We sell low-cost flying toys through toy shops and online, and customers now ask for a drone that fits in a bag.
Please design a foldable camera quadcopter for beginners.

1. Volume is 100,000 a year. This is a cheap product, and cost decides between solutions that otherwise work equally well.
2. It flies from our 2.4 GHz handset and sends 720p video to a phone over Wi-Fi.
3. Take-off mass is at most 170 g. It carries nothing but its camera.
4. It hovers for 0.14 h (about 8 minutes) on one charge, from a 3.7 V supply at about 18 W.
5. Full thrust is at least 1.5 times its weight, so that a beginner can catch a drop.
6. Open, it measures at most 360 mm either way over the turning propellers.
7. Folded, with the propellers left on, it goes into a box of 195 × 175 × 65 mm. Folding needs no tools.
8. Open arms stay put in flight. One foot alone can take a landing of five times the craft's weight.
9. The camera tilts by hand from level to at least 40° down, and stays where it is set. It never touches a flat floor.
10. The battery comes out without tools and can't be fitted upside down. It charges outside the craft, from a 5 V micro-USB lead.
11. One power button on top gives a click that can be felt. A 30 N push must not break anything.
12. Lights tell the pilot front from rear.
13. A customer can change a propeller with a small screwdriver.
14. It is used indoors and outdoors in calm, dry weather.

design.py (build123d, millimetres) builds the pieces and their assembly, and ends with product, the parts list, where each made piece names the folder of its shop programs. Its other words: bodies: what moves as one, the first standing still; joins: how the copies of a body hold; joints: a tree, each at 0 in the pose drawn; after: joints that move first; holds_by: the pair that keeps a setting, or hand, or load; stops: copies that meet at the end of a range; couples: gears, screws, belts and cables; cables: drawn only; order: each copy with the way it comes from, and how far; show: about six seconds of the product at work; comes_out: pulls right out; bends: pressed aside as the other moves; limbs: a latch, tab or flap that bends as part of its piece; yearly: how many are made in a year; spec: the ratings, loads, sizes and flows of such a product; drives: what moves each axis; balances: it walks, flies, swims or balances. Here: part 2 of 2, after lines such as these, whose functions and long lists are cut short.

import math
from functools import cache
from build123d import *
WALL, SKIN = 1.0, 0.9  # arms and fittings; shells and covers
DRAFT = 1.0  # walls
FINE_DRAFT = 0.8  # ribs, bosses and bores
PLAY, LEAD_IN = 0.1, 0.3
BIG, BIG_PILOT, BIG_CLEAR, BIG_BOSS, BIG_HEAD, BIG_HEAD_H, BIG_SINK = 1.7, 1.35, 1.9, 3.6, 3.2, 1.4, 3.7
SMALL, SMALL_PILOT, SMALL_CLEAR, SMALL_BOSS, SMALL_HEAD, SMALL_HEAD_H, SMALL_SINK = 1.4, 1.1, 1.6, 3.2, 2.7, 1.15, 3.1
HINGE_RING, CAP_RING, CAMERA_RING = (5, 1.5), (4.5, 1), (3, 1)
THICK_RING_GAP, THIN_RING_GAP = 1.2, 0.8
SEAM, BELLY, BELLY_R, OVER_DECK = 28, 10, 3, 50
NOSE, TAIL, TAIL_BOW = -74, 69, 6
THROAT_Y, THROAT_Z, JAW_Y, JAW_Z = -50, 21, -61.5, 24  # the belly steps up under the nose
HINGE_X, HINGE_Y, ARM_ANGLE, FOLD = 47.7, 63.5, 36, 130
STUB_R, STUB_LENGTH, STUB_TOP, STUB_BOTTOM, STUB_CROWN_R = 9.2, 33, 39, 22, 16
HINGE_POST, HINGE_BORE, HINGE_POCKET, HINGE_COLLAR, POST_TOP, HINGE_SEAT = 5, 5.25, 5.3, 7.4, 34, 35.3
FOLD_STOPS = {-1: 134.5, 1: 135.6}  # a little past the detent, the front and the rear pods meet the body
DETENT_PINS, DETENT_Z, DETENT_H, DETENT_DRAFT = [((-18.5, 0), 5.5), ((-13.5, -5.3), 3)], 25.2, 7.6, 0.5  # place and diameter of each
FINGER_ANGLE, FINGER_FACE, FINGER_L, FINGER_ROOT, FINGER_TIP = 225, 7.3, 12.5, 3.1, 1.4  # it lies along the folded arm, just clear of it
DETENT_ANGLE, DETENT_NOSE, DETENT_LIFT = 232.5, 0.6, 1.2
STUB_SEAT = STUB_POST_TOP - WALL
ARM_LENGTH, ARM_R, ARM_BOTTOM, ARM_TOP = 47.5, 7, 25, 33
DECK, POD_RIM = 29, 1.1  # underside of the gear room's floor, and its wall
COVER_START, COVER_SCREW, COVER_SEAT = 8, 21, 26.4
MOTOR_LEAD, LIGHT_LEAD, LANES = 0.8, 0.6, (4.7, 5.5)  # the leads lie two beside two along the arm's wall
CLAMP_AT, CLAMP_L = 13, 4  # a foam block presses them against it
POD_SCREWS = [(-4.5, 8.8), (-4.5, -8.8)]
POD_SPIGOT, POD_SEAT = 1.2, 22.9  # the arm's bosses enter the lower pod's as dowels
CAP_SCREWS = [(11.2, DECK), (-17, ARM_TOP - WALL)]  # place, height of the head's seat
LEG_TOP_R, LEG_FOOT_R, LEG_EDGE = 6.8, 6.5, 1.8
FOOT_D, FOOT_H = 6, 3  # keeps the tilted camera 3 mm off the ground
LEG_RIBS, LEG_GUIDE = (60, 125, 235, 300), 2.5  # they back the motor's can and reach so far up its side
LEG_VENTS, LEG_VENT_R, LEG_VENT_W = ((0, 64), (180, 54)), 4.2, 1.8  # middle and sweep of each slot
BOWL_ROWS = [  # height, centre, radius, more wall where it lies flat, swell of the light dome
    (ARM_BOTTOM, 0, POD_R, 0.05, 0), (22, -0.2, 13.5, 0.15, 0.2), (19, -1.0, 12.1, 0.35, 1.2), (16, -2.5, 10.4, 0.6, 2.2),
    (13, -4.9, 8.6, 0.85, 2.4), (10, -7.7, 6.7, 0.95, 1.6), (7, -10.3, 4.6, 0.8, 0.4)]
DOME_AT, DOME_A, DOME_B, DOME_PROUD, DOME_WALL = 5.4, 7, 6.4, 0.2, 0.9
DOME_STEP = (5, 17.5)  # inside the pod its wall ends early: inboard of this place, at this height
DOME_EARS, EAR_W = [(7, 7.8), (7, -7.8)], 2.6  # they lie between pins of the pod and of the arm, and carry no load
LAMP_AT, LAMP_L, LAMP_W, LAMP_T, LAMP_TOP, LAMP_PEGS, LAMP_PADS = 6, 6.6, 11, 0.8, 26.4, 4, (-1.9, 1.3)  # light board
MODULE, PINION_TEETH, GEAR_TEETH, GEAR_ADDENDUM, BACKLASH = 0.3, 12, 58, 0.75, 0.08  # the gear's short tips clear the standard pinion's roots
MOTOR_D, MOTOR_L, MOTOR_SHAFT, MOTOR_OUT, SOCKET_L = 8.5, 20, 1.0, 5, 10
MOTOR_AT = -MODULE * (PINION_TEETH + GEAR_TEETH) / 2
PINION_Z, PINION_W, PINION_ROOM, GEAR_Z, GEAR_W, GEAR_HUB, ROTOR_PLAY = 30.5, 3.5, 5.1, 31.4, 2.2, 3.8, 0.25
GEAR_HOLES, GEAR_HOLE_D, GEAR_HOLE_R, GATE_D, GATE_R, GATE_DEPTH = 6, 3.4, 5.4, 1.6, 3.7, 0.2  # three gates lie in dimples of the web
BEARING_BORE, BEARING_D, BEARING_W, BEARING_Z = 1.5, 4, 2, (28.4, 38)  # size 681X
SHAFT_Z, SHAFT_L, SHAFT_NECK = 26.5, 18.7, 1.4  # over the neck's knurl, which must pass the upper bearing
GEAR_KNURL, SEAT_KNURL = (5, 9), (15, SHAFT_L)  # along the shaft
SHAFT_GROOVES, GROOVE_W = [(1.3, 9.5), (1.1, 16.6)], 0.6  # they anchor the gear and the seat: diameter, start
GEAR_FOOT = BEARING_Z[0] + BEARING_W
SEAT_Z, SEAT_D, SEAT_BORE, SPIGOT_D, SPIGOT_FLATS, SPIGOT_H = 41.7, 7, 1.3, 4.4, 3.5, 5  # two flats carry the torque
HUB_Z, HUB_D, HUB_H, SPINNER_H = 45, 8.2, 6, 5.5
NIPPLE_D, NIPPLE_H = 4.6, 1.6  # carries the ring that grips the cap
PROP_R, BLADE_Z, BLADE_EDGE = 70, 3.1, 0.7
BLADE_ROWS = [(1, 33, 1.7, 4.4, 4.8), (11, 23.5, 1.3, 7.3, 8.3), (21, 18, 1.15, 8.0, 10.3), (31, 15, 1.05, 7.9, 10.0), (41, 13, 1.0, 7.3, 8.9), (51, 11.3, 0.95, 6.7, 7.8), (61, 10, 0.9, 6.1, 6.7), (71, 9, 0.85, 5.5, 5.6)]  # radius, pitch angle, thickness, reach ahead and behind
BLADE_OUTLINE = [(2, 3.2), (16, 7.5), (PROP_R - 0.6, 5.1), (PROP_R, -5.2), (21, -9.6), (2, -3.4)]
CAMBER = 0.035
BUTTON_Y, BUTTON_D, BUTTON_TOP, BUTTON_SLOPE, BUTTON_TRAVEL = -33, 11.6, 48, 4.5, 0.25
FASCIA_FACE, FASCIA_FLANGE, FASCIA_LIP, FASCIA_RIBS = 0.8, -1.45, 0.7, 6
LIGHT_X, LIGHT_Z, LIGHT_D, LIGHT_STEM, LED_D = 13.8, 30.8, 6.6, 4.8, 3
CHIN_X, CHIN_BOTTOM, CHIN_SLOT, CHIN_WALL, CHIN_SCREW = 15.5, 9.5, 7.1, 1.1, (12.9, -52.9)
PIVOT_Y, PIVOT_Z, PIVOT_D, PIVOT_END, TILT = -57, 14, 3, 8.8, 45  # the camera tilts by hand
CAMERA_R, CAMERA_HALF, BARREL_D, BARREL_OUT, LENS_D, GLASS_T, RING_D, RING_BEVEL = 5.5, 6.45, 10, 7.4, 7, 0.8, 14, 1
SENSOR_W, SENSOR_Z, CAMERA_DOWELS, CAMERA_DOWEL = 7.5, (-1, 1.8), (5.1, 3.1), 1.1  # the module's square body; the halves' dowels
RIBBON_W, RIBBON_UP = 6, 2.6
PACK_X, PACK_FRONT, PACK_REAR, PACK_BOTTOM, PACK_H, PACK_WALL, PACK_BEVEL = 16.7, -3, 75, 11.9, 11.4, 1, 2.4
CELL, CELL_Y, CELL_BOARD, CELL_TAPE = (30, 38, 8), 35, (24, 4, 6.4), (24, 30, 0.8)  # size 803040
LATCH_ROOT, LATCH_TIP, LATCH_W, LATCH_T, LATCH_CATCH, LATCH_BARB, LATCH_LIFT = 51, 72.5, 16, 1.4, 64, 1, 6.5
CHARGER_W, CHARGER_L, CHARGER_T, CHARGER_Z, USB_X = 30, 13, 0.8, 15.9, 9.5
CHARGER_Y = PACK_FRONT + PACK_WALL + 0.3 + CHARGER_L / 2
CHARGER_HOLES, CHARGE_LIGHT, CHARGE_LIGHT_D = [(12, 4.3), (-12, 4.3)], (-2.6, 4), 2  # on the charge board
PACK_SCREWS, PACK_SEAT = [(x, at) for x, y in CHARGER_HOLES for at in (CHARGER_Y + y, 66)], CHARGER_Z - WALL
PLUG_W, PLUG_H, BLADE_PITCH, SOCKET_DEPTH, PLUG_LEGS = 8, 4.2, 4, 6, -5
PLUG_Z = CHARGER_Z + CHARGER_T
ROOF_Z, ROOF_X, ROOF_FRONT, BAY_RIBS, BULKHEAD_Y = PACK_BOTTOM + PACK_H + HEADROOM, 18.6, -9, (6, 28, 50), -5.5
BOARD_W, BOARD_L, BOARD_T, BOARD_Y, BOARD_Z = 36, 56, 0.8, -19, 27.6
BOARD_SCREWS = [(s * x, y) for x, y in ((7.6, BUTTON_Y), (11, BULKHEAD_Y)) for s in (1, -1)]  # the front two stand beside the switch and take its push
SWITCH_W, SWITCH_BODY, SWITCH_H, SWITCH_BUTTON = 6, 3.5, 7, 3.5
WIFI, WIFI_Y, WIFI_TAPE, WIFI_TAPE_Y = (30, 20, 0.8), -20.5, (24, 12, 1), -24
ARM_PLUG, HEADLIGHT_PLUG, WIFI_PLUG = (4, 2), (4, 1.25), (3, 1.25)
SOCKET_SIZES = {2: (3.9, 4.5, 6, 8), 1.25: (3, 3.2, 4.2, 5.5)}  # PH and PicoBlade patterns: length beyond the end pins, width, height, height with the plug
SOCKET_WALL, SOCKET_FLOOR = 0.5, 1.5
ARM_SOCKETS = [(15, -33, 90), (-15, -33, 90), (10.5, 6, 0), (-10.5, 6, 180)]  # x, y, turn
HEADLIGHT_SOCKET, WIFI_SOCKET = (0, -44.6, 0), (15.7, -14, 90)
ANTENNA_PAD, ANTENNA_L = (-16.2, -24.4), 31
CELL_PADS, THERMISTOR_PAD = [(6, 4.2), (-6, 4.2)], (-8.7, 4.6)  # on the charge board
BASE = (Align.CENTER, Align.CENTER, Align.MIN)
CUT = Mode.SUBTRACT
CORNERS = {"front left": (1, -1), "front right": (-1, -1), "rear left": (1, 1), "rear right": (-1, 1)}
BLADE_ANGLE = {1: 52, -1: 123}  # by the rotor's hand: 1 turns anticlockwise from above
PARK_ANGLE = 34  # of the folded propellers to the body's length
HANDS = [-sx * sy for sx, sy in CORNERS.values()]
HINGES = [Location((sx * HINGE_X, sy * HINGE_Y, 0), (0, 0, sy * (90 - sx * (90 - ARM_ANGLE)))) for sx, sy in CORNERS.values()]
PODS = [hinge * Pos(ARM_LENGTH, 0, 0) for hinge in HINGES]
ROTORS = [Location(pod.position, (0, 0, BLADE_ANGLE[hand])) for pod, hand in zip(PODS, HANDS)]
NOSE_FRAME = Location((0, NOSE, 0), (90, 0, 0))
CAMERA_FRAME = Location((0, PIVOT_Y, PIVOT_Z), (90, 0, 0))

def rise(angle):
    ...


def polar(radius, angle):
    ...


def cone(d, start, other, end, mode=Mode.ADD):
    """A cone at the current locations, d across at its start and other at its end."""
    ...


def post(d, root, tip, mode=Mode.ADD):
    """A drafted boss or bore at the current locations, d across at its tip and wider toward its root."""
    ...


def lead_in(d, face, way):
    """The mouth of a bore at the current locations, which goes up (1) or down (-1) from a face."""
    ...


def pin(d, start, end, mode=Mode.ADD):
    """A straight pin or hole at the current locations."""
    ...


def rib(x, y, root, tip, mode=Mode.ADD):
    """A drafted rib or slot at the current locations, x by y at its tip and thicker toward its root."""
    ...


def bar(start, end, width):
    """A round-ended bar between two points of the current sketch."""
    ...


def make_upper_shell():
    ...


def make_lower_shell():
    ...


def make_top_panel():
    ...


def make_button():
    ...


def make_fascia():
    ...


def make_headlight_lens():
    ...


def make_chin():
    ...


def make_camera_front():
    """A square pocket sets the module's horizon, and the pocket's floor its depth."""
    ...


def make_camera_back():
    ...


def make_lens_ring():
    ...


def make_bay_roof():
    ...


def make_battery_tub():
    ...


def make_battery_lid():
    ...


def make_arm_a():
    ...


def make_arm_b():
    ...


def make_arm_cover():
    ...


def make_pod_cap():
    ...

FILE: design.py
@cache
def bowl(inset, swollen=False):
    with BuildPart() as form:
        for z, centre, radius, more, swell in BOWL_ROWS:
            with BuildSketch(Plane.XY.offset(z)):
                with Locations(Location((centre + swollen * swell - inset * more / 2, 0), 180)):
                    Circle(radius - inset * (1 + more / 2))
        loft()
    return form.part


@cache
def pod_skin(inset):
    """Bowl and leg of the lower pod as a solid."""
    with BuildPart() as skin:
        with Locations((MOTOR_AT, 0, FOOT_H + inset)):
            Cone(LEG_FOOT_R - inset, LEG_TOP_R - inset, ARM_BOTTOM - FOOT_H - inset, align=BASE)
        fillet(skin.edges().group_by(Axis.Z)[0], LEG_EDGE - inset)
        add(bowl(inset))
    return skin.part


def dome_tube(grow):
    with BuildPart() as tube:
        for z in (ARM_BOTTOM, FOOT_H + 3):
            less = (ARM_BOTTOM - z) * rise(DRAFT)
            with BuildSketch(Plane.XY.offset(z)):
                with Locations((DOME_AT, 0)):
                    Ellipse(DOME_A + grow - less, DOME_B + grow - less)
        loft(ruled=True)
    return tube.part


@cache
def make_lower_pod():
    can_end, low = DECK - MOTOR_L, BOWL_ROWS[-2][0]
    with BuildPart() as bosses:
        with Locations(*[(x, y, 0) for x, y in POD_SCREWS]):
            post(SMALL_BOSS + 2 * WALL, low, ARM_BOTTOM)
        with Locations(*[(x, y, 0) for x, y in DOME_EARS]):
            post(EAR_W - 1, low, ARM_BOTTOM - DOME_WALL)
        add(bowl(WALL / 2), mode=Mode.INTERSECT)
    with BuildPart() as cradle:
        with Locations(*[Rot(0, 0, angle) * Pos(4.4, 0, 0) for angle in LEG_RIBS]):
            rib(2.9, SKIN, FOOT_H + WALL / 2 + 0.3, can_end + LEG_GUIDE)
        pin(MOTOR_D + 2 * PLAY, can_end - PLAY, can_end + LEG_GUIDE, CUT)
        cone(MOTOR_D + 2 * PLAY, can_end + 1, MOTOR_D + 1.6, can_end + LEG_GUIDE, CUT)
    with BuildPart() as pod:
        add(pod_skin(0))
        add(pod_skin(SKIN), mode=CUT)
        add([bosses.part, Pos(MOTOR_AT, 0, 0) * cradle.part])
        add(dome_tube(PLAY), mode=CUT)
        with BuildSketch():  # the motor's cooling air leaves round the foot
            for middle, sweep in LEG_VENTS:
                with BuildLine(mode=Mode.PRIVATE) as way:
                    CenterArc((MOTOR_AT, 0), LEG_VENT_R, middle - sweep / 2, sweep)
                SlotArc(way.wire(), LEG_VENT_W)
        extrude(amount=FOOT_H + 2 * WALL, mode=CUT)
        with Locations(*[(x, y, 0) for x, y in POD_SCREWS]):
            post(SMALL_SINK, low, POD_SEAT, CUT)
            pin(SMALL_CLEAR, POD_SEAT, ARM_BOTTOM, CUT)
            pin(SMALL_BOSS + 0.15, ARM_BOTTOM - POD_SPIGOT, ARM_BOTTOM, CUT)
    return pod.part


@cache
def dome_skin(inset):
    with BuildPart() as skin:
        add(dome_tube(-inset))
        add(bowl(inset - DOME_PROUD, True), mode=Mode.INTERSECT)
    return skin.part


def dome_step():
    with BuildPart() as step:
        with Locations((DOME_STEP[0] - DOME_A, 0, 0)):
            rib(2 * DOME_A, 2 * DOME_A, ARM_BOTTOM + 1, DOME_STEP[1])
    return step.part


@cache
def make_light_dome():
    with BuildPart() as dome:
        add(dome_skin(0))
        with BuildSketch(Plane.XY.offset(ARM_BOTTOM - DOME_WALL)):
            bar(*DOME_EARS, EAR_W)
        extrude(amount=DOME_WALL)
        add([dome_skin(DOME_WALL), dome_step()], mode=CUT)
    return dome.part


@cache
def make_detent():
    """Two eyes and a tapered finger. Its nose rests on the steep slope of the open notch, and presses the arm's shoulder against the stub."""
    nose = polar(ARM_R + DETENT_NOSE - DETENT_LIFT, DETENT_ANGLE - FINGER_ANGLE)
    near, far = nose[1] - DETENT_NOSE, nose[1] + DETENT_NOSE
    with BuildSketch() as finger:
        Polygon((FINGER_FACE, -FINGER_L), (FINGER_FACE + FINGER_ROOT, -FINGER_L - FINGER_ROOT), (FINGER_FACE + FINGER_ROOT, -FINGER_L), (FINGER_FACE + FINGER_TIP, near),
                (FINGER_FACE + FINGER_TIP / 2, far), (nose[0], far), (nose[0], near), (FINGER_FACE, near), align=None)
        with Locations(nose):
            Circle(DETENT_NOSE)
    with BuildPart() as detent:
        with BuildSketch() as outline:
            add(finger.sketch, rotation=FINGER_ANGLE)
            bar(*[at for at, _ in DETENT_PINS], 2.4)
            for at, d in DETENT_PINS:
                with Locations(at):
                    Circle(d / 2 + 1.15)
            fillet(outline.vertices().sort_by_distance((*polar(FINGER_L + 1.5, FINGER_ANGLE - 45), 0))[0], 0.6)
        extrude(amount=DETENT_H / 2, both=True, taper=DETENT_DRAFT)
        for at, d in DETENT_PINS:
            with Locations((*at, 0)):
                for side in (1, -1):
                    post(d + DETENT_H * rise(FINE_DRAFT) + 0.03, side * DETENT_H / 2, 0, CUT)
    return detent.part


# ---------------------------------------------------------------- rotor


def gear_outline(teeth, addendum, thinning):
    """20 degree involute teeth; one tooth points along x."""
    pitch = MODULE * teeth / 2
    base, root, tip = pitch * math.cos(math.radians(20)), pitch - 1.25 * MODULE, pitch + addendum * MODULE
    involute = lambda r: rise(a := math.degrees(math.acos(min(base / r, 1)))) - math.radians(a)
    thickness = MODULE * math.pi / 2 - thinning
    half = lambda r: math.degrees(thickness / (2 * pitch) + involute(pitch) - involute(r))
    start = max(base, root)
    flank = [(r, half(r)) for r in (start, (start + tip) / 2, tip)]
    edges = []
    for k in range(teeth):
        turn = 360 / teeth * k
        up, down = ([polar(r, turn + s * a) for r, a in flank] for s in (-1, 1))
        gap = [polar(root, turn + half(start)), polar(root, turn + 360 / teeth - half(start))]
        edges += [Edge.make_three_point_arc(*up), Edge.make_line(up[2], down[2]), Edge.make_three_point_arc(*down[::-1]), Edge.make_line(*gap)]
        if root < base:
            edges += [Edge.make_line(polar(root, turn - half(start)), up[0]), Edge.make_line(down[0], gap[0])]
    return Face(Wire(edges))


@cache
def make_main_gear():
    """Moulded on the shaft's knurl and groove; the hub's foot is at z = 0."""
    rim, web = MODULE * (GEAR_TEETH - 2.5) - 2, GEAR_Z - GEAR_FOOT
    with BuildPart() as gear:
        extrude(Pos(0, 0, web) * gear_outline(GEAR_TEETH, GEAR_ADDENDUM, BACKLASH), GEAR_W, dir=(0, 0, 1))
        pin(rim, web + WALL, web + GEAR_W, CUT)
        with PolarLocations(GEAR_HOLE_R, GEAR_HOLES, 180 / GEAR_HOLES):
            pin(GEAR_HOLE_D, web, web + GEAR_W, CUT)
        with PolarLocations(GATE_R, 3):
            pin(GATE_D, web, web + GATE_DEPTH, CUT)
        post(GEAR_HUB, web, BEARING_Z[1] - ROTOR_PLAY - GEAR_FOOT)
        pin(GEAR_HUB, 0, web)
        chamfer(gear.edges().group_by(Axis.Z)[0] + gear.edges().group_by(Axis.Z)[-1], 0.4)  # the hub bears on the inner rings only
        add(Pos(0, 0, SHAFT_Z - GEAR_FOOT) * make_rotor_shaft(), mode=CUT)
    return gear.part


@cache
def make_rotor_shaft():
    """A ground pin, knurled and grooved under the gear and on a neck for the seat, which closes into its groove."""
    with BuildPart() as shaft:
        pin(BEARING_BORE, 0, SEAT_KNURL[0])
        pin(SHAFT_NECK, *SEAT_KNURL)
        for d, start in SHAFT_GROOVES:
            pin(BEARING_D, start, start + GROOVE_W, CUT)
            pin(d, start, start + GROOVE_W)
        chamfer(shaft.edges().group_by(Axis.Z)[0], LEAD_IN)
        chamfer(shaft.edges().group_by(Axis.Z)[-1], 0.15)
    return shaft.part


def spigot(grow):
    with BuildSketch(Plane.XY.offset(HUB_Z)) as outline:
        Circle(SPIGOT_D / 2 + grow)
        Rectangle(SPIGOT_D + 1, SPIGOT_FLATS + 2 * grow, mode=Mode.INTERSECT)
    return outline.sketch


@cache
def make_propeller_seat():
    with BuildPart() as seat:
        post(SEAT_D, HUB_Z, SEAT_Z)
        extrude(spigot(0), SPIGOT_H, taper=FINE_DRAFT)
        chamfer(seat.edges().group_by(Axis.Z)[-1], 0.3)
        pin(SEAT_BORE, SEAT_Z, SHAFT_Z + SHAFT_L, CUT)  # its floor stops on the shaft's end
        lead_in(SEAT_BORE, SEAT_Z, 1)
        pin(BIG_PILOT, SHAFT_Z + SHAFT_L + 0.8, HUB_Z + SPIGOT_H, CUT)
    return seat.part


def blade_line(row, lift):
    """Trailing, middle and leading point of a blade's section: its upper (1) or lower (-1) face, or its camber line (0)."""
    _, angle, thick, ahead, behind = row
    level, steep = HUB_Z + BLADE_Z, math.cos(math.radians(angle))
    spots = ((-behind, BLADE_EDGE, 0), ((ahead - behind) / 2, thick, CAMBER * (ahead + behind)), (ahead, BLADE_EDGE, 0))
    return [(y, level + y * rise(angle) + bow + lift * t / 2 / steep) for y, t, bow in spots]


@cache
def make_propeller_a():
    """Turns anticlockwise from above."""
    with BuildPart() as blade:
        for row in BLADE_ROWS:
            upper, lower = blade_line(row, 1), blade_line(row, -1)
            with BuildSketch(Plane.YZ.offset(row[0])):
                with BuildLine():
                    ThreePointArc(*lower)
                    Line(lower[2], upper[2])
                    ThreePointArc(*upper[::-1])
                    Line(upper[0], lower[0])
                make_face()
        loft()
        with BuildSketch(Plane.XY.offset(SEAT_Z)) as outline:
            Polygon(*BLADE_OUTLINE[::-1], align=None)
            for corner, radius in zip(BLADE_OUTLINE[1:5], (30, 2.2, 1.6, 28)):
                fillet(outline.vertices().sort_by_distance((*corner, 0))[0], radius)
        extrude(amount=14, mode=Mode.INTERSECT)
    with BuildPart() as propeller:
        post(HUB_D, HUB_Z, HUB_Z + HUB_H)
        pin(NIPPLE_D, HUB_Z + HUB_H, HUB_Z + HUB_H + NIPPLE_H)
        chamfer(propeller.edges().group_by(Axis.Z)[-1], 0.15)
        with PolarLocations(0, 2):
            add(blade.part)
        extrude(spigot(0.06), SPIGOT_H, taper=FINE_DRAFT, mode=CUT)
        pin(BIG_CLEAR, HUB_Z, HUB_Z + HUB_H + NIPPLE_H, CUT)
    return propeller.part


@cache
def make_propeller_b():
    """Turns clockwise from above."""
    with BuildPart() as propeller:
        add(mirror(make_propeller_a(), Plane.XZ, mode=Mode.PRIVATE))
    return propeller.part


@cache
def make_spinner():
    bore = NIPPLE_D / 2 + THIN_RING_GAP
    with BuildPart() as spinner:
        post(HUB_D - 0.05, 0, SPINNER_H)
        fillet(spinner.edges().group_by(Axis.Z)[-1], HUB_D / 2 - 0.4)
        with BuildPart(mode=CUT) as room:
            pin(2 * bore, 0, SPINNER_H - WALL)
            fillet(room.edges().group_by(Axis.Z)[-1], bore - 0.4)
        Cone(bore + 0.15, bore, 0.3, align=BASE, mode=CUT)
    return spinner.part


# ---------------------------------------------------------------- circuit boards, bare


@cache
def make_main_board():
    with BuildPart() as board:
        with BuildSketch():
            with Locations((0, BOARD_Y)):
                RectangleRounded(BOARD_W, BOARD_L, 2)
            with Locations(*BOARD_SCREWS):
                Circle(BIG_CLEAR / 2, mode=CUT)
        extrude(amount=BOARD_T)
    return board.part


@cache
def make_charge_board():
    with BuildPart() as board:
        with BuildSketch():
            RectangleRounded(CHARGER_W, CHARGER_L, 1)
            with Locations(*CHARGER_HOLES):
                Circle(SMALL_CLEAR / 2, mode=CUT)
        extrude(amount=CHARGER_T)
    return board.part


@cache
def make_light_board():
    with BuildPart() as board:
        with BuildSketch():
            RectangleRounded(LAMP_L, LAMP_W, 1)
            with GridLocations(1, 2 * LAMP_PEGS, 1, 2):
                Circle(0.6, mode=CUT)
        extrude(amount=LAMP_T)
    return board.part


# ---------------------------------------------------------------- bought pieces


@cache
def make_screw(d, length):
    head, high = (BIG_HEAD, BIG_HEAD_H) if d == BIG else (SMALL_HEAD, SMALL_HEAD_H)
    with BuildPart() as screw:
        pin(head, 0, high)
        fillet(screw.edges().group_by(Axis.Z)[-1], 0.45 * high)
        pin(d, 0.8 * d - length, 0)
        with Locations((0, 0, -length)):
            Cone(0.15, d / 2, 0.8 * d, align=BASE)
        with Locations(*[Location((0, 0, high), (0, 0, turn)) for turn in (0, 90)]):
            Box(0.55 * head, 0.35, high, mode=CUT)
    return screw.part


@cache
def make_motor_can():
    with BuildPart() as can:
        pin(MOTOR_D, -MOTOR_L, 0)
        fillet(can.edges().group_by(Axis.Z)[-1], 0.4)
        pin(3, 0, 0.5)
        pin(MOTOR_D - 1, -MOTOR_L, 0.4 - MOTOR_L, CUT)
        pin(MOTOR_SHAFT + 0.06, 2 - MOTOR_L, 0.5, CUT)
    return can.part


@cache
def make_motor_shaft():
    with BuildPart() as shaft:
        pin(MOTOR_SHAFT, 3 - MOTOR_L, MOTOR_OUT)
        chamfer(shaft.edges().group_by(Axis.Z)[-1], 0.1)
    return shaft.part


@cache
def make_pinion():
    with BuildPart() as pinion:
        extrude(gear_outline(PINION_TEETH, 1, 0), PINION_W, dir=(0, 0, 1))
        pin(MOTOR_SHAFT - 0.05, 0, PINION_W, CUT)
    return pinion.part


@cache
def make_bearing_inner():
    with BuildPart() as ring:
        pin(2.3, 0, BEARING_W)
        pin(BEARING_BORE, 0, BEARING_W, CUT)
    return ring.part


@cache
def make_bearing_outer():
    with BuildPart() as ring:
        pin(BEARING_D, 0, BEARING_W)
        chamfer(ring.edges().filter_by(GeomType.CIRCLE), 0.1)
        pin(2.36, 0, BEARING_W, CUT)
        pin(3.3, 0, 0.15, CUT)  # the shields lie below the faces
        pin(3.3, BEARING_W - 0.15, BEARING_W, CUT)
    return ring.part


@cache
def make_foot():
    with BuildPart() as foot:
        with Locations((0, 0, -FOOT_H)):
            Cone(0.42 * FOOT_D, FOOT_D / 2, FOOT_H, align=BASE)
    return foot.part


@cache
def make_led():
    with BuildPart() as led:
        pin(LED_D, 1, 5.16)
        fillet(led.edges().group_by(Axis.Z)[-1], 1.35)
        pin(3.8, 0, 1)
        with GridLocations(2.54, 1, 2, 1):
            pin(0.5, -4, 0)
    return led.part


@cache
def make_o_ring(bore, cord):
    with BuildPart() as ring:
        Torus((bore + cord) / 2, cord / 2)
    return ring.part


@cache
def make_camera_module():
    with BuildPart() as module:
        with Locations((0, 0, SENSOR_Z[0])):
            Box(SENSOR_W, SENSOR_W, SENSOR_Z[1] - SENSOR_Z[0], align=BASE)
        pin(LENS_D, 0, BARREL_OUT - 0.2)
        with Locations((0, 0, BARREL_OUT - 0.9)):
            Cone(1, 2.5, 0.7, align=BASE, mode=CUT)
    return module.part


@cache
def make_cover_glass():
    with BuildPart() as glass:
        pin(BARREL_D, 0, GLASS_T)
    return glass.part


@cache
def make_lead_clamp():
    near, far = LANES[0] - MOTOR_LEAD / 2, ARM_R - WALL - PLAY
    with BuildPart() as block:
        with Locations((0, (near - far) / 2, 0)):
            Box(CLAMP_L, near + far, ARM_TOP - ARM_BOTTOM - 2 * WALL)
    return block.part


@cache
def make_wifi_module():
    with BuildPart() as module:
        Box(*WIFI, align=BASE)
        with Locations((-2, 2, WIFI[2])):
            Box(14, 12, 1.8, align=BASE)  # screening can
        with Locations((0, 2 - WIFI[1] / 2, WIFI[2])):
            Box(RIBBON_W + 3, 3, 1.2, align=BASE)  # ribbon socket
    return module.part


@cache
def make_tape(x, y, z):
    with BuildPart() as tape:
        Box(x, y, z, align=BASE)
    return tape.part


@cache
def make_cell():
    with BuildPart() as cell:
        Box(*CELL, align=BASE)
        fillet(cell.edges().filter_by(Axis.Y), 2.4)
        chamfer(cell.faces().sort_by(Axis.Y)[-1].edges(), 0.4)
        with Locations((0, -(CELL[1] + CELL_BOARD[1]) / 2, CELL[2] / 2)):
            Box(*CELL_BOARD)  # the protection board under its tape
    return cell.part


@cache
def make_battery_socket():
    with BuildPart() as socket:
        Box(PLUG_W, SOCKET_DEPTH, PLUG_H, align=(Align.CENTER, Align.MIN, Align.MIN))
        with Locations(*[(s * BLADE_PITCH / 2, 0, PLUG_H / 2) for s in (1, -1)]):
            Box(0.6, 2 * SOCKET_DEPTH - 2, 2.6, mode=CUT)
    return socket.part


@cache
def make_battery_plug():
    """Its two flanges straddle the bulkhead; its legs rise to the main board."""
    with BuildPart() as plug:
        Box(PLUG_W, 2, PLUG_H, align=BASE)
        with Locations((0, -1.35, 0), (0, 1.5, 0)):
            Box(PLUG_W + 3, 1.4, PLUG_H, align=BASE)
        with Locations(*[(s * BLADE_PITCH / 2, PLUG_LEGS, PLUG_H / 2 - 1.2) for s in (1, -1)]):
            Box(0.5, 7 - PLUG_LEGS, 2.4, align=(Align.CENTER, Align.MIN, Align.MIN))
            Box(0.5, 2.4, BOARD_Z - PLUG_Z - PLUG_H / 2 + 1.2, align=BASE)
    return plug.part


@cache
def make_lead_socket(poles, pitch):
    """A shrouded header, with a slot in one wall for the plug's key."""
    ends, width, high, _ = SOCKET_SIZES[pitch]
    length = (poles - 1) * pitch + ends
    with BuildPart() as socket:
        Box(length, width, high, align=BASE)
        with Locations((0, 0, SOCKET_FLOOR)):
            Box(length - 2 * SOCKET_WALL, width - 2 * SOCKET_WALL, high, align=BASE, mode=CUT)
            Box((poles - 2) * pitch, width, high, align=(Align.CENTER, Align.MIN, Align.MIN), mode=CUT)
    return socket.part


@cache
def make_lead_plug(poles, pitch):
    ends, width, high, mated = SOCKET_SIZES[pitch]
    length, grip = (poles - 1) * pitch + ends, 0.02
    with BuildPart() as plug:
        with Locations((0, 0, SOCKET_FLOOR)):
            Box(length - 2 * SOCKET_WALL + grip, width - 2 * SOCKET_WALL + grip, mated - SOCKET_FLOOR, align=BASE)
            chamfer(plug.edges().group_by(Axis.Z)[0], LEAD_IN)
        with Locations((0, 0, SOCKET_FLOOR + 2 * LEAD_IN)):  # key
            Box((poles - 2) * pitch - 2 * PLAY, width / 2, high - SOCKET_FLOOR, align=(Align.CENTER, Align.MIN, Align.MIN))
        with Locations((0, 0, mated)):  # rim for the fingers
            Box(length, width, 0.8, align=(Align.CENTER, Align.CENTER, Align.MAX))
    return plug.part


@cache
def make_switch_body():
    with BuildPart() as body:
        Box(SWITCH_W, SWITCH_W, SWITCH_BODY, align=BASE)
        with GridLocations(SWITCH_W + 1.5, 4.5, 2, 2):
            Box(1.5, 0.7, 0.3, align=BASE)
        pin(SWITCH_BUTTON + 0.2, SWITCH_BODY - 0.8 - BUTTON_TRAVEL, SWITCH_BODY, CUT)
    return body.part


@cache
def make_switch_button():
    with BuildPart() as button:
        pin(SWITCH_BUTTON, SWITCH_BODY - 0.8, SWITCH_H)
        chamfer(button.edges().group_by(Axis.Z)[-1], 0.15)
    return button.part


# ---------------------------------------------------------------- places

UPSIDE_DOWN = Rot(180, 0, 0)
BOARD_TOP = BOARD_Z + BOARD_T
SWITCH_AT = Pos(0, BUTTON_Y, BOARD_TOP)
MOTORS = [pod * Pos(MOTOR_AT, 0, DECK) for pod in PODS]
BEARINGS = [pod * Pos(0, 0, z) for pod in PODS for z in BEARING_Z]
DETENTS = [hinge * Pos(0, 0, DETENT_Z + DETENT_H / 2) * Rot(90 - 90 * hand, 0, 0) for hinge, hand in zip(HINGES, HANDS)]
CLAMPS = [hinge * Pos(CLAMP_AT, 0, (ARM_TOP + ARM_BOTTOM) / 2) * Rot(90 - 90 * hand, 0, 0) for hinge, hand in zip(HINGES, HANDS)]
LAMPS = [pod * Pos(LAMP_AT, 0, LAMP_TOP) * UPSIDE_DOWN for pod in PODS]
HEADLIGHTS = [NOSE_FRAME * Pos(s * LIGHT_X, LIGHT_Z, 0) for s in (1, -1)]
LED_Z = FASCIA_FLANGE - WALL - 1
POD_SCREW_PLACES = [(x, 0, z) for x, z in CAP_SCREWS] + [(COVER_SCREW - ARM_LENGTH, 0, COVER_SEAT)] + [(x, y, POD_SEAT) for x, y in POD_SCREWS]
CELL_Z = PACK_BOTTOM + PACK_WALL + CELL_TAPE[2]
*ARM_PLUGS_AT, HEADLIGHT_PLUG_AT, WIFI_PLUG_AT = (Location((x, y, BOARD_TOP), (0, 0, turn)) for x, y, turn in (*ARM_SOCKETS, HEADLIGHT_SOCKET, WIFI_SOCKET))
FEET = [pod * Pos(MOTOR_AT, 0, FOOT_H) for pod in PODS]

if __name__ == "__main__":
    assembly = Compound(children=[
        Location() * make_lower_shell(),  # Lower shell-1
        Location() * make_upper_shell(),  # Upper shell-1
        Location() * make_top_panel(),  # Top panel-1
        Location((0, BUTTON_Y, 0)) * make_button(),  # Button-1
        NOSE_FRAME * make_fascia(),  # Nose fascia-1
        *[place * Pos(0, 0, FASCIA_FACE) * make_headlight_lens() for place in HEADLIGHTS],  # Headlight lens
        *[place * Pos(0, 0, LED_Z) * make_led() for place in HEADLIGHTS],  # Headlight LED
        Location() * make_chin(),  # Chin-1
        CAMERA_FRAME * make_camera_front(),  # Camera front-1
        CAMERA_FRAME * UPSIDE_DOWN * make_camera_back(),  # Camera back-1
        CAMERA_FRAME * make_camera_module(),  # Camera module-1
        CAMERA_FRAME * Pos(0, 0, BARREL_OUT) * make_cover_glass(),  # Cover glass-1
        CAMERA_FRAME * make_lens_ring(),  # Lens ring-1
        *[Location((s * (CAMERA_HALF + THIN_RING_GAP / 2), PIVOT_Y, PIVOT_Z), (0, 90, 0)) * make_o_ring(*CAMERA_RING) for s in (1, -1)],  # Friction ring
        Location() * make_bay_roof(),  # Bay roof-1
        Location((0, 0, BOARD_Z)) * make_main_board(),  # Main board-1
        SWITCH_AT * make_switch_body(),  # Switch body-1
        SWITCH_AT * make_switch_button(),  # Switch plunger-1
        *[place * make_lead_socket(*ARM_PLUG) for place in ARM_PLUGS_AT],  # Arm socket
        *[place * make_lead_plug(*ARM_PLUG) for place in ARM_PLUGS_AT],  # Arm plug
        HEADLIGHT_PLUG_AT * make_lead_socket(*HEADLIGHT_PLUG),  # Headlight socket-1
        HEADLIGHT_PLUG_AT * make_lead_plug(*HEADLIGHT_PLUG),  # Headlight plug-1
        WIFI_PLUG_AT * make_lead_socket(*WIFI_PLUG),  # Wi-Fi socket-1
        WIFI_PLUG_AT * make_lead_plug(*WIFI_PLUG),  # Wi-Fi plug-1
        Location((0, WIFI_TAPE_Y, BELLY + SKIN)) * make_tape(*WIFI_TAPE),  # Module tape-1
        Location((0, WIFI_Y, BELLY + SKIN + WIFI_TAPE[2])) * make_wifi_module(),  # Wi-Fi module-1
        Location((0, BULKHEAD_Y, PLUG_Z)) * make_battery_plug(),  # Battery plug-1
        Location() * make_battery_tub(),  # Battery tub-1
        Location() * make_battery_lid(),  # Battery lid-1
        Location((0, CELL_Y - 1.5, PACK_BOTTOM + PACK_WALL)) * make_tape(*CELL_TAPE),  # Cell tape-1
        Location((0, CELL_Y, CELL_Z)) * make_cell(),  # Cell-1
        Location((0, CHARGER_Y, CHARGER_Z)) * make_charge_board(),  # Charge board-1
        Location((0, PACK_FRONT, PLUG_Z)) * make_battery_socket(),  # Battery socket-1
        *[hinge * make_arm_a() for hinge, hand in zip(HINGES, HANDS) if hand > 0],  # Arm A
        *[hinge * make_arm_b() for hinge, hand in zip(HINGES, HANDS) if hand < 0],  # Arm B
        *[hinge * make_arm_cover() for hinge in HINGES],  # Arm cover
        *[place * make_lead_clamp() for place in CLAMPS],  # Lead clamp
        *[place * make_detent() for place in DETENTS],  # Detent
        *[hinge * Pos(0, 0, ARM_BOTTOM - THICK_RING_GAP / 2) * make_o_ring(*HINGE_RING) for hinge in HINGES],  # Hinge ring
        *[pod * make_pod_cap() for pod in PODS],  # Pod cap
        *[pod * make_lower_pod() for pod in PODS],  # Lower pod
        *[pod * make_light_dome() for pod in PODS[:2]],  # Front light dome
        *[pod * make_light_dome() for pod in PODS[2:]],  # Rear light dome
        *[place * make_light_board() for place in LAMPS[:2]],  # Front light board
        *[place * make_light_board() for place in LAMPS[2:]],  # Rear light board
        *[place * make_foot() for place in FEET],  # Foot
        *[place * make_motor_can() for place in MOTORS],  # Motor can
        *[place * make_motor_shaft() for place in MOTORS],  # Motor shaft
        *[place * Pos(0, 0, PINION_Z - DECK) * Rot(0, 0, 180 / PINION_TEETH) * make_pinion() for place in MOTORS],  # Pinion
        *[pod * Pos(0, 0, GEAR_FOOT) * make_main_gear() for pod in PODS],  # Main gear
        *[pod * Pos(0, 0, SHAFT_Z) * make_rotor_shaft() for pod in PODS],  # Rotor shaft
        *[place * make_bearing_inner() for place in BEARINGS],  # Bearing inner ring
        *[place * make_bearing_outer() for place in BEARINGS],  # Bearing outer ring
        *[place * make_propeller_seat() for place in ROTORS],  # Propeller seat
        *[place * make_propeller_a() for place, hand in zip(ROTORS, HANDS) if hand > 0],  # Propeller A
        *[place * make_propeller_b() for place, hand in zip(ROTORS, HANDS) if hand < 0],  # Propeller B
        *[place * Pos(0, 0, HUB_Z + HUB_H + NIPPLE_H / 2) * make_o_ring(*CAP_RING) for place in ROTORS],  # Cap ring
        *[place * Pos(0, 0, HUB_Z + HUB_H) * make_spinner() for place in ROTORS],  # Propeller cap
        *[place * Pos(0, 0, HUB_Z + HUB_H + NIPPLE_H) * make_screw(BIG, 6) for place in ROTORS],  # Propeller screw
        *[pod * Pos(*at) * UPSIDE_DOWN * make_screw(SMALL, 5) for pod in PODS for at in POD_SCREW_PLACES],  # Arm screw
        *[hinge * Pos(0, 0, HINGE_SEAT) * make_screw(BIG, 6) for hinge in HINGES],  # Hinge screw
        *[hinge * Pos(*DETENT_PINS[0][0], STUB_SEAT) * UPSIDE_DOWN * make_screw(BIG, 5) for hinge in HINGES],  # Shell screw
        *[Location((x, y, BOARD_TOP)) * make_screw(BIG, 6) for x, y in BOARD_SCREWS[:2]],  # Board screw
        *[Location((x, y, BOARD_TOP)) * make_screw(BIG, 10) for x, y in BOARD_SCREWS[2:]],  # Roof screw
        *[Location((s * CHIN_SCREW[0], CHIN_SCREW[1], THROAT_Z + SKIN)) * make_screw(BIG, 6) for s in (1, -1)],  # Chin screw
        *[Location((x, y, PACK_SEAT)) * UPSIDE_DOWN * make_screw(SMALL, 6) for x, y in PACK_SCREWS],  # Battery screw
    ])


# ---------------------------------------------------------------- leads


def xyz(place):
    return [round(v, 2) for v in (place.position if isinstance(place, Location) else place)]

def lead(d, finish, corners):
    """A wire through corners (body, point), each rounded to a little over three diameters."""
    points = [Vector(*xyz(p)) for _, p in corners]
    ways = [(b - a).normalized() for a, b in zip(points, points[1:])]
    stops = [(corners[0][0], points[0], ways[0])]
    for (body, _), point, before, after in zip(corners[1:], points[1:], ways, ways[1:]):
        back = max(3.1 * d * rise(before.get_angle(after) / 2), 0.8)
        stops += [(body, point - before * back, before), (body, point + after * back, after)]
    stops.append((corners[-1][0], points[-1], ways[-1]))
    kept = [stop for stop, last in zip(stops, [None] + stops) if not last or (stop[1] - last[1]).length > 0.3]
    return {"d": d, "finish": finish, "through": [[body, xyz(point), xyz(way)] for body, point, way in kept]}


def plug_ends(place, poles, pitch):
    """Where the leads enter a plug, from pole 1 on."""
    return [xyz(place * Pos((n - (poles - 1) / 2) * pitch, 0, SOCKET_SIZES[pitch][3])) for n in range(poles)]


def arm_leads(k, corner):
    """Two motor leads and two light leads: laid into the open arm, down under its eye, along the stub's floor and up to their plug."""
    hand, arm = HANDS[k], f"{corner} arm"
    hinge = lambda body, x, y, z: (body, HINGES[k] * Pos(x, hand * y, z))
    pod = lambda x, y, z: hinge(arm, ARM_LENGTH + x, y, z)
    colours = (("blue", "red"), ("black", "white"))[hand < 0] + ("yellow", "brown")
    leads = []
    for n, (colour, (x, y, z)) in enumerate(zip(colours, plug_ends(ARM_PLUGS_AT[k], *ARM_PLUG))):
        s, lane, layer = -hand * (-1) ** n, LANES[n % 2], MOTOR_LEAD * (n // 2 + 0.6)
        rear, beside, level, low = DECK - MOTOR_L, MOTOR_AT - MOTOR_D / 2 - 0.9, ARM_BOTTOM + WALL + layer, STUB_BOTTOM + SKIN + layer
        if n < 2:
            way = [pod(MOTOR_AT, s * 1.7, rear + 0.4), pod(MOTOR_AT, s * 1.7, rear - 3.8), pod(beside, s * 0.42, rear - 3.8), pod(beside, s * 0.42, level + 1), pod(-21, lane, level)]
        else:
            pad, under = (LAMP_AT + LAMP_PADS[0], s * LAMP_PADS[1]), DECK - 0.6
            way = [pod(*pad, LAMP_TOP), pod(*pad, under), pod(2.4, s * 5.4, under), pod(-10, s * 6.7, under), pod(-16.5, s * 4.5, under), pod(-23, lane, under), hinge(arm, COVER_SCREW - 3, lane, level)]
        high = z + 2.6 + layer
        way += [hinge(arm, COVER_START - 0.5, lane, level), hinge(arm, 2.7, lane, low), hinge("frame", -20, lane, low)]
        way += [hinge("frame", -39, lane, high)] if CORNERS[corner][1] < 0 else [hinge("frame", -45, lane, high), ("frame", (x, y + 10, high))]
        way += [("frame", (x, y, high)), ("frame", (x, y, z))]
        leads.append(lead(MOTOR_LEAD if n < 2 else LIGHT_LEAD, f"{colour} plastic", way))
    return leads


def fixed(d, colour, *points, body="frame"):
    return lead(d, f"{colour} plastic", [(body, p) for p in points])


WIFI_TOP, LED_END = BELLY + SKIN + WIFI_TAPE[2] + WIFI[2], NOSE - LED_Z + 4
LED_LEGS = [-LIGHT_X - 1.27, -LIGHT_X + 1.27, LIGHT_X - 1.27, LIGHT_X + 1.27]
CABLES = [
    *[wire for k, corner in enumerate(CORNERS) for wire in arm_leads(k, corner)],
    *[fixed(d, colour, (x, CELL_Y - CELL[1] / 2 - CELL_BOARD[1], PLUG_Z + d / 2), (x, CHARGER_Y + y, PLUG_Z + d / 2), body="battery")
      for d, colour, (x, y) in zip((1.8, 1.8, 0.6), ("red", "black", "white"), (*CELL_PADS, THERMISTOR_PAD))],
    *[fixed(0.6, colour, (leg, LED_END, LIGHT_Z), (leg, LED_END + 4, LIGHT_Z), (x, y - 9, LIGHT_Z), (x, y - 4, z + 3), (x, y, z + 3), (x, y, z))
      for colour, leg, (x, y, z) in zip(("yellow", "brown", "brown", "yellow"), LED_LEGS, plug_ends(HEADLIGHT_PLUG_AT, *HEADLIGHT_PLUG))],
    *[fixed(0.6, colour, (WIFI[0] / 2 - 1, y, WIFI_TOP), (WIFI[0] / 2 - 1, y, WIFI_TOP + 4), (x + 5.5, y, ROOF_Z), (x + 5.5, y, z + 3), (x, y, z + 3), (x, y, z))
      for colour, (x, y, z) in zip(("red", "black", "orange"), plug_ends(WIFI_PLUG_AT, *WIFI_PLUG))],
    fixed(0.8, "white", (*ANTENNA_PAD, BOARD_TOP), (*ANTENNA_PAD, BOARD_TOP + 9), (ANTENNA_PAD[0], ANTENNA_PAD[1] + ANTENNA_L - 8, BOARD_TOP + 9)),
    fixed(0.8, "white", (-13.5, WIFI_Y + 8, WIFI_TOP), (-13.5, WIFI_Y + 8, WIFI_TOP + 9), (-13.5, WIFI_Y + 16 - ANTENNA_L, WIFI_TOP + 9)),
    lead(0.3, "orange plastic", [("camera", (0, PIVOT_Y + 1, PIVOT_Z + RIBBON_UP)), ("camera", (0, THROAT_Y - 1, PIVOT_Z + RIBBON_UP)), ("frame", (0, THROAT_Y - 1, BOARD_Z - 3)),
                                 ("frame", (0, THROAT_Y + 5, BOARD_Z - 3)), ("frame", (0, THROAT_Y + 5, WIFI_TOP + 0.6)), ("frame", (0, WIFI_Y - WIFI[1] / 2 + 0.5, WIFI_TOP + 0.6))]),
]


# ---------------------------------------------------------------- product


def put(copies, way, travel=25):
    return {"put": copies if isinstance(copies, list) else [copies], "from": list(way), "travel": travel}


def copies(piece, count):
    return [f"{piece}-{n + 1}" for n in range(count)]


UP, DOWN, AHEAD, BEHIND = (0, 0, 1), (0, 0, -1), (0, -1, 0), (0, 1, 0)
RATIO = GEAR_TEETH / PINION_TEETH
SOCKETS, PLUGS = ([*copies(f"Arm {half}", 4), f"Headlight {half}-1", f"Wi-Fi {half}-1"] for half in ("socket", "plug"))
bodies = {"frame": ["Lower shell-1"], "button": ["Button-1", "Switch plunger-1"],
          "camera": ["Camera front-1", "Camera back-1", "Camera module-1", "Cover glass-1", "Lens ring-1", "Friction ring-1", "Friction ring-2"],
          "battery": ["Battery tub-1", "Battery lid-1", "Cell-1", "Cell tape-1", "Charge board-1", "Battery socket-1", *copies("Battery screw", 4)]}
joins, joints, stops, couples, drives, bends, arm_steps, rotor_steps = [], [], [], [], [], [], [], []
for k, (corner, hand) in enumerate(zip(CORNERS, HANDS)):
    n, twin, end = k + 1, k // 2 + 1, corner.split()[0].title()
    arm, propeller = (f"{piece} {'A' if hand > 0 else 'B'}-{twin}" for piece in ("Arm", "Propeller"))
    dome, lamp = (f"{end} light {piece}-{k % 2 + 1}" for piece in ("dome", "board"))
    inner, outer = ([f"Bearing {ring} ring-{2 * k + i}" for i in (1, 2)] for ring in ("inner", "outer"))
    screws = [f"Arm screw-{len(POD_SCREW_PLACES) * k + i + 1}" for i in range(len(POD_SCREW_PLACES))]
    shaft, gear, seat, cap, can, motor, pinion, detent = (f"{piece}-{n}" for piece in ("Rotor shaft", "Main gear", "Propeller seat", "Pod cap", "Motor can", "Motor shaft", "Pinion", "Detent"))
    bodies[f"{corner} arm"] = [arm, f"Arm cover-{n}", f"Lead clamp-{n}", cap, f"Lower pod-{n}", dome, lamp, f"Foot-{n}", can, *outer, *screws]
    bodies[f"{corner} rotor"] = [shaft, gear, seat, propeller, f"Cap ring-{n}", f"Propeller cap-{n}", f"Propeller screw-{n}", *inner]
    bodies[f"{corner} motor"] = [motor, pinion]
    joins += [[can, arm, "press"], [pinion, motor, "press"], [gear, shaft, "overmould"], [seat, shaft, "press"], [outer[0], arm, "press"], [outer[1], cap, "press"],
              [inner[0], shaft, "press"], [inner[1], shaft, "press"],  # a light push fit; the gear's hub shuts both bearings in
              [f"Cap ring-{n}", propeller, "press"], [f"Propeller cap-{n}", f"Cap ring-{n}", "press"],
              [lamp, arm, "glue"], [f"Lead clamp-{n}", arm, "glue"], [f"Foot-{n}", f"Lower pod-{n}", "glue"]]
    folded = FOLD_STOPS[CORNERS[corner][1]]
    in_line = hand * (HINGES[k].orientation.Z - BLADE_ANGLE[hand]) % 180
    joints += [{"name": f"{corner} fold", "type": "hinge", "on": "frame", "moves": f"{corner} arm", "at": xyz(HINGES[k] * Pos(0, 0, SEAM)), "axis": [0, 0, hand],
                "range": [0, folded], "after": {f"{corner} rotor": round(in_line)}, "holds_by": [f"Hinge ring-{n}", arm]},  # and the detent clicks in at 0 and at FOLD
               {"name": f"{corner} rotor", "type": "hinge", "on": f"{corner} arm", "moves": f"{corner} rotor", "at": xyz(PODS[k] * Pos(0, 0, GEAR_Z)), "axis": [0, 0, hand]},
               {"name": f"{corner} motor", "type": "hinge", "on": f"{corner} arm", "moves": f"{corner} motor", "at": xyz(MOTORS[k]), "axis": [0, 0, hand]}]
    stops += [{"joint": f"{corner} fold", "at": at, "between": [arm, "Lower shell-1"]} for at in (0, folded)]
    couples.append({"follows": f"{corner} motor", "drive": f"{corner} rotor", "ratio": -RATIO, "between": [pinion, gear]})
    # 1.5 mN m at 2.5 A and 31,000 rpm, with the drop in cell and leads; 3 mN m at 4.7 A for a moment; a mesh of 90 %. At full throttle a propeller lifts 53 g
    drives.append({"joint": f"{corner} rotor", "by": [can, motor], "rated": round(0.0015 * RATIO * 0.9, 4), "peak": round(0.003 * RATIO * 0.9, 4), "speed": round(31000 * 6 / RATIO), "brake": False})
    bends.append([detent, arm])
    arm_steps += [
        {"group": f"{corner} motor unit", "steps": [{"put": [can, motor]}, put(pinion, UP)]},
        {"group": f"{corner} cap", "steps": [{"put": [cap]}, put([inner[1], outer[1]], DOWN)]},
        # the seat is pressed home with the shaft's end on an anvil, so no bearing takes the force
        {"group": f"{corner} spindle", "steps": [{"put": [shaft]}, put(gear, UP), put(f"@{corner} cap", UP), put(seat, UP)]},
        {"group": f"{corner} leg", "steps": [{"put": [f"Lower pod-{n}"]}, put(dome, UP), put(f"Foot-{n}", DOWN)]},
        {"group": f"{corner} arm", "steps": [
            {"put": [arm]}, put([inner[0], outer[0]], UP), put(f"@{corner} motor unit", DOWN, 30), put(f"@{corner} spindle", UP), put(screws[:2], DOWN),
            put(lamp, DOWN), put(f"Lead clamp-{n}", DOWN), put(f"Arm cover-{n}", DOWN), put(screws[2], DOWN), put(f"@{corner} leg", DOWN, 30), put(screws[3:], DOWN)]},
        put(f"Hinge ring-{n}", UP), put(f"@{corner} arm", UP, 40), put(detent, UP), put(PLUGS[k], UP)]
    rotor_steps += [put(propeller, UP), put(f"Propeller screw-{n}", UP), put(f"Cap ring-{n}", UP), put(f"Propeller cap-{n}", UP)]


def made(folder, finish, material="ABS", **more):
    return {"folder": folder, "material": material, "finish": finish, **more}


def parked(fold):
    """After some turns the two propellers of each side stand parallel, and stay so as the arms fold."""
    pose = {}
    for (corner, (sx, _)), hand in zip(CORNERS.items(), HANDS):
        pose[f"{corner} rotor"] = 4 * 360 + hand * (90 + sx * PARK_ANGLE - BLADE_ANGLE[hand]) % 180 - fold
        pose[f"{corner} fold"] = fold
    return pose


GREY, BLACK = "#38393c plastic", "#232426 plastic"
MOTOR = "coreless motor 8.5 x 20, shaft 1, 3.7 V, 53000 rpm, 0.4 ohm, with 26 AWG leads"
BEARING = "ball bearing 681X-ZZ, 1.5 x 4 x 2"
SWITCH = "tactile switch 6 x 6 x 7, surface mount, 1.6 N"

product = {
    "name": "Folding camera quadcopter",
    "yearly": 100000,
    "pieces": {
        "Lower shell": made("lower_shell", GREY),
        "Upper shell": made("upper_shell", "#c81e22 plastic"),
        "Top panel": made("top_panel", "#4a4b4e plastic"),
        "Button": made("button", "#6a6a6c plastic"),
        "Nose fascia": made("fascia", BLACK),
        "Headlight lens": made("headlight_lens", "#f4f6f8 plastic", "PS"),
        "Chin": made("chin", BLACK),
        "Camera front": made("camera_front", BLACK),
        "Camera back": made("camera_back", BLACK),
        "Lens ring": made("lens_ring", "chrome"),
        "Bay roof": made("bay_roof", GREY),
        "Battery tub": made("battery_tub", GREY),
        "Battery lid": made("battery_lid", GREY),
        "Arm A": made("arm_a", GREY),
        "Arm B": made("arm_b", GREY),
        "Arm cover": made("arm_cover", GREY),
        "Detent": made("detent", "black plastic", "acetal (POM)", flexible=True),
        "Pod cap": made("pod_cap", BLACK),
        "Lower pod": made("lower_pod", GREY),
        "Front light dome": made("light_dome", "#9fe0ff plastic", "PS"),
        "Rear light dome": made("light_dome", "#c4ee7a plastic", "PS"),
        "Main gear": made("main_gear", "black plastic", "acetal (POM)"),
        "Rotor shaft": made("rotor_shaft", "steel", "stainless steel 304"),
        "Propeller seat": made("propeller_seat", BLACK, "acetal (POM)"),
        "Propeller A": made("propeller_a", "#4a4b4e plastic", "PP"),
        "Propeller B": made("propeller_b", "#4a4b4e plastic", "PP"),
        "Propeller cap": made("propeller_cap", "chrome"),
        "Main board": made("main_board", "blue", "FR4"),
        "Charge board": made("charge_board", "green", "FR4"),
        "Front light board": made("front_light_board", "white", "FR4"),
        "Rear light board": made("rear_light_board", "white", "FR4"),
        "Motor can": {"bought": MOTOR, "material": "steel, nickel plated", "finish": "nickel", "grams": 5.47},
        "Motor shaft": {"bought": MOTOR, "material": "stainless steel", "finish": "steel", "grams": 0.18},
        "Pinion": {"bought": "motor pinion, module 0.3, 12 teeth, no profile shift, 4.2 over the tips, for a 1 mm shaft", "material": "PA6", "finish": "white plastic", "grams": 0.05},
        "Bearing inner ring": {"bought": BEARING, "material": "steel", "finish": "steel", "grams": 0.04},
        "Bearing outer ring": {"bought": BEARING, "material": "steel", "finish": "steel", "grams": 0.09},
        "Foot": {"bought": f"FOOT {FOOT_D}x{FOOT_H}", "finish": "black rubber"},
        "Headlight LED": {"bought": "LED 3", "finish": "clear"},
        **{name: {"bought": f"ORING {bore}x{cord}", "finish": "black rubber"}
           for name, (bore, cord) in (("Friction ring", CAMERA_RING), ("Hinge ring", HINGE_RING), ("Cap ring", CAP_RING))},
        "Camera module": {"bought": "720p camera module with lens and ribbon, 2.8 V 0.15 W", "material": "plastic", "finish": "black plastic", "grams": 0.6},
        "Cover glass": {"bought": "coated cover glass 10 x 0.8", "material": "glass", "finish": "clear", "grams": 0.15},
        "Wi-Fi module": {"bought": "Wi-Fi video module 30 x 20, 3.7 V 0.9 W", "material": "FR4", "finish": "green", "grams": 2},
        "Module tape": {"bought": "double-sided foam tape 24 x 12 x 1", "material": "foam", "finish": "white", "grams": 0.05},
        "Lead clamp": {"bought": "self-adhesive foam block 14 x 6 x 4", "material": "foam", "finish": "black foam", "grams": 0.03},  # drawn as fitted, squeezed to 10
        "Cell tape": {"bought": "double-sided foam tape 24 x 30 x 0.8", "material": "foam", "finish": "white", "grams": 0.1},
        "Cell": {"bought": "high-rate lithium polymer pouch cell 803040, 3.7 V, 800 mAh, 30C, with 25 A self-resetting protection circuit and 10k thermistor",
                 "material": "foil pouch, lithium polymer", "finish": "silver foil", "grams": 19.5},
        "Battery socket": {"bought": "two-pole blade battery socket, pitch 4, 25 A", "material": "PA6", "finish": "black plastic", "grams": 0.35},
        "Battery plug": {"bought": "two-pole blade battery plug, right-angle, for boards, pitch 4, 25 A", "material": "PA6", "finish": "black plastic", "grams": 0.55},
        **{f"{name} {half}": {"bought": f"keyed wire-to-board {half}, {poles} poles, pitch {pitch}, {rating}", "material": "PA6", "finish": "white plastic", "grams": grams}
           for name, (poles, pitch), rating, grams in (("Arm", ARM_PLUG, "solid pins, 5 A", 0.18), ("Headlight", HEADLIGHT_PLUG, "1 A", 0.07), ("Wi-Fi", WIFI_PLUG, "1 A", 0.06))
           for half in ("socket", "plug")},
        "Switch body": {"bought": SWITCH, "material": "pa6", "finish": "black plastic", "grams": 0.25},
        "Switch plunger": {"bought": SWITCH, "material": "pom", "finish": "grey plastic", "grams": 0.058},
        "Arm screw": {"bought": "TAPPING 1.4x5"},
        "Propeller screw": {"bought": "TAPPING 1.7x6"},
        "Hinge screw": {"bought": "TAPPING 1.7x6", "finish": "blackened steel"},
        "Chin screw": {"bought": "TAPPING 1.7x6"},
        "Battery screw": {"bought": "TAPPING 1.4x6"},
        "Shell screw": {"bought": "TAPPING 1.7x5"},
        "Board screw": {"bought": "TAPPING 1.7x6"},
        "Roof screw": {"bought": "TAPPING 1.7x10"},
    },
    "bodies": bodies,
    "joins": joins + [
        ["Button-1", "Switch plunger-1", "rests"],  # it can lift off the plunger by its play, up to the panel's collar
        ["Top panel-1", "Upper shell-1", "snap"], *[[part, "Main board-1", "solder"] for part in ("Switch body-1", "Battery plug-1", *SOCKETS)],
        *[[plug, socket, "press"] for plug, socket in zip(PLUGS, SOCKETS)],
        *[[f"Headlight lens-{n}", "Nose fascia-1", "glue"] for n in (1, 2)], *[[f"Headlight LED-{n}", f"Headlight lens-{n}", "glue"] for n in (1, 2)],
        ["Camera back-1", "Camera front-1", "glue"], ["Camera module-1", "Camera front-1", "glue"], ["Lens ring-1", "Camera front-1", "glue"],
        ["Module tape-1", "Lower shell-1", "glue"], ["Wi-Fi module-1", "Module tape-1", "glue"],
        ["Cell tape-1", "Battery tub-1", "glue"], ["Cell-1", "Cell tape-1", "glue"], ["Battery socket-1", "Charge board-1", "solder"]],
    "joints": joints + [
        {"name": "camera tilt", "type": "hinge", "on": "frame", "moves": "camera", "at": [0, PIVOT_Y, PIVOT_Z], "axis": [1, 0, 0], "range": [0, TILT], "holds_by": ["Friction ring-1", "Chin-1"]},
        {"name": "power button", "type": "slide", "on": "frame", "moves": "button", "at": xyz(SWITCH_AT), "axis": [0, 0, -1], "range": [0, BUTTON_TRAVEL]},
        {"name": "battery", "type": "slide", "on": "frame", "moves": "battery", "at": [0, PACK_FRONT, PLUG_Z], "axis": [0, 1, 0], "range": [0, TAIL - PACK_FRONT + 3],
         "comes_out": True, "after": {"battery latch": LATCH_LIFT}}],
    "limbs": [{"name": "battery latch", "of": "Battery tub-1", "box": [[-LATCH_W / 2 - 0.3, LATCH_ROOT, BELLY - 1], [LATCH_W / 2 + 0.3, LATCH_TIP + 0.3, PACK_BOTTOM + LATCH_T + 0.3]],
               "at": [0, LATCH_ROOT, PACK_BOTTOM + LATCH_T / 2], "axis": [1, 0, 0], "range": [0, LATCH_LIFT]}],
    "stops": stops + [{"joint": "camera tilt", "at": TILT, "between": ["Camera back-1", "Chin-1"]}],
    "couples": couples,
    "bends": bends,
    "drives": drives,
    "balances": True,
    # Rails
    #   VBAT  cell, 3.7 V, 24 A, behind its 25 A protection; two 20 AWG leads and the 25 A socket and plug bring 5 A in hover, 10 A at full throttle and 19 A at the drives' peak
    #   +3V0  regulator on the main board, 30 mA: controller, inertial chip, barometer, radio
    #   VCAM  VBAT through a P-channel switch, 0.25 A: Wi-Fi module, which feeds the camera through its ribbon
    #   VUSB  micro-USB B socket on the charge board, 5 V, 0.3 A: charger, which the cell's thermistor stops outside 0 to 45 C; a red light shows charging, a green one full
    # Loads and inputs
    #   motors, 2.5 A each and 4.7 A at the peak: a MOSFET, a 5 A flywheel diode and a shunt each, two 26 AWG leads under each hinge to the arm's 5 A plug
    #   shunts: the controller holds each motor to 4.7 A, and shuts off one that stays over 4 A for 0.3 s, as a jammed one does
    #   pod lights and headlights, 12 to 20 mA each: one MOSFET for the front and one for the rear, two 0.6 mm leads each to the arm's or the headlights' plug
    #   power button: wakes the controller, and stops all four motors; Wi-Fi commands: one serial lead in the module's plug; two wire antennas
    "cables": CABLES,
    "order": [
        {"put": ["Lower shell-1"]},
        {"group": "camera", "steps": [{"put": ["Camera front-1"]}, put("Camera module-1", BEHIND), put("Camera back-1", BEHIND), put("Cover glass-1", AHEAD), put("Lens ring-1", AHEAD),
                                      put("Friction ring-1", (1, 0, 0)), put("Friction ring-2", (-1, 0, 0))]},
        {"group": "chin", "steps": [{"put": ["Chin-1"]}, put("@camera", UP)]},
        put("@chin", DOWN), put(copies("Chin screw", 2), UP),
        put("Module tape-1", UP, 30), put("Wi-Fi module-1", UP, 30), put("Bay roof-1", UP),
        {"group": "main board", "steps": [{"put": ["Main board-1"]}, put(["Switch body-1", "Switch plunger-1"], UP), put(SOCKETS, UP), put("Battery plug-1", DOWN)]},
        put("@main board", UP), put(copies("Board screw", 2), UP), put(copies("Roof screw", 2), UP), put("Wi-Fi plug-1", UP),
        *arm_steps,
        {"group": "nose", "steps": [{"put": ["Nose fascia-1"]}, put(copies("Headlight lens", 2), AHEAD), put(copies("Headlight LED", 2), BEHIND)]},
        put("@nose", UP), put("Headlight plug-1", UP),
        put("Upper shell-1", UP, 30), put(copies("Hinge screw", 4), UP), put(copies("Shell screw", 4), DOWN), put("Button-1", UP), put("Top panel-1", UP),
        *rotor_steps,
        {"group": "charger", "steps": [{"put": ["Charge board-1"]}, put("Battery socket-1", UP)]},
        {"group": "battery", "steps": [{"put": ["Battery tub-1"]}, put("Cell tape-1", UP), put("Cell-1", UP), put("@charger", UP), put("Battery lid-1", UP),
                                       put(copies("Battery screw", 4), DOWN)]},
        put("@battery", BEHIND, 85)],
    "show": [
        {"move": {"power button": BUTTON_TRAVEL}, "seconds": 0.2}, {"move": {"power button": 0}, "light": True, "seconds": 0.3},
        {"move": {**parked(0), "camera tilt": TILT}, "seconds": 2.8, "steady": True},
        {"move": {**parked(FOLD), "camera tilt": 0}, "seconds": 1.4},
        {"move": parked(0), "seconds": 1.3}],
    "spec": {"grams": 130, "volts": 3.7, "watts": 18, "run_hours": 0.14},
}
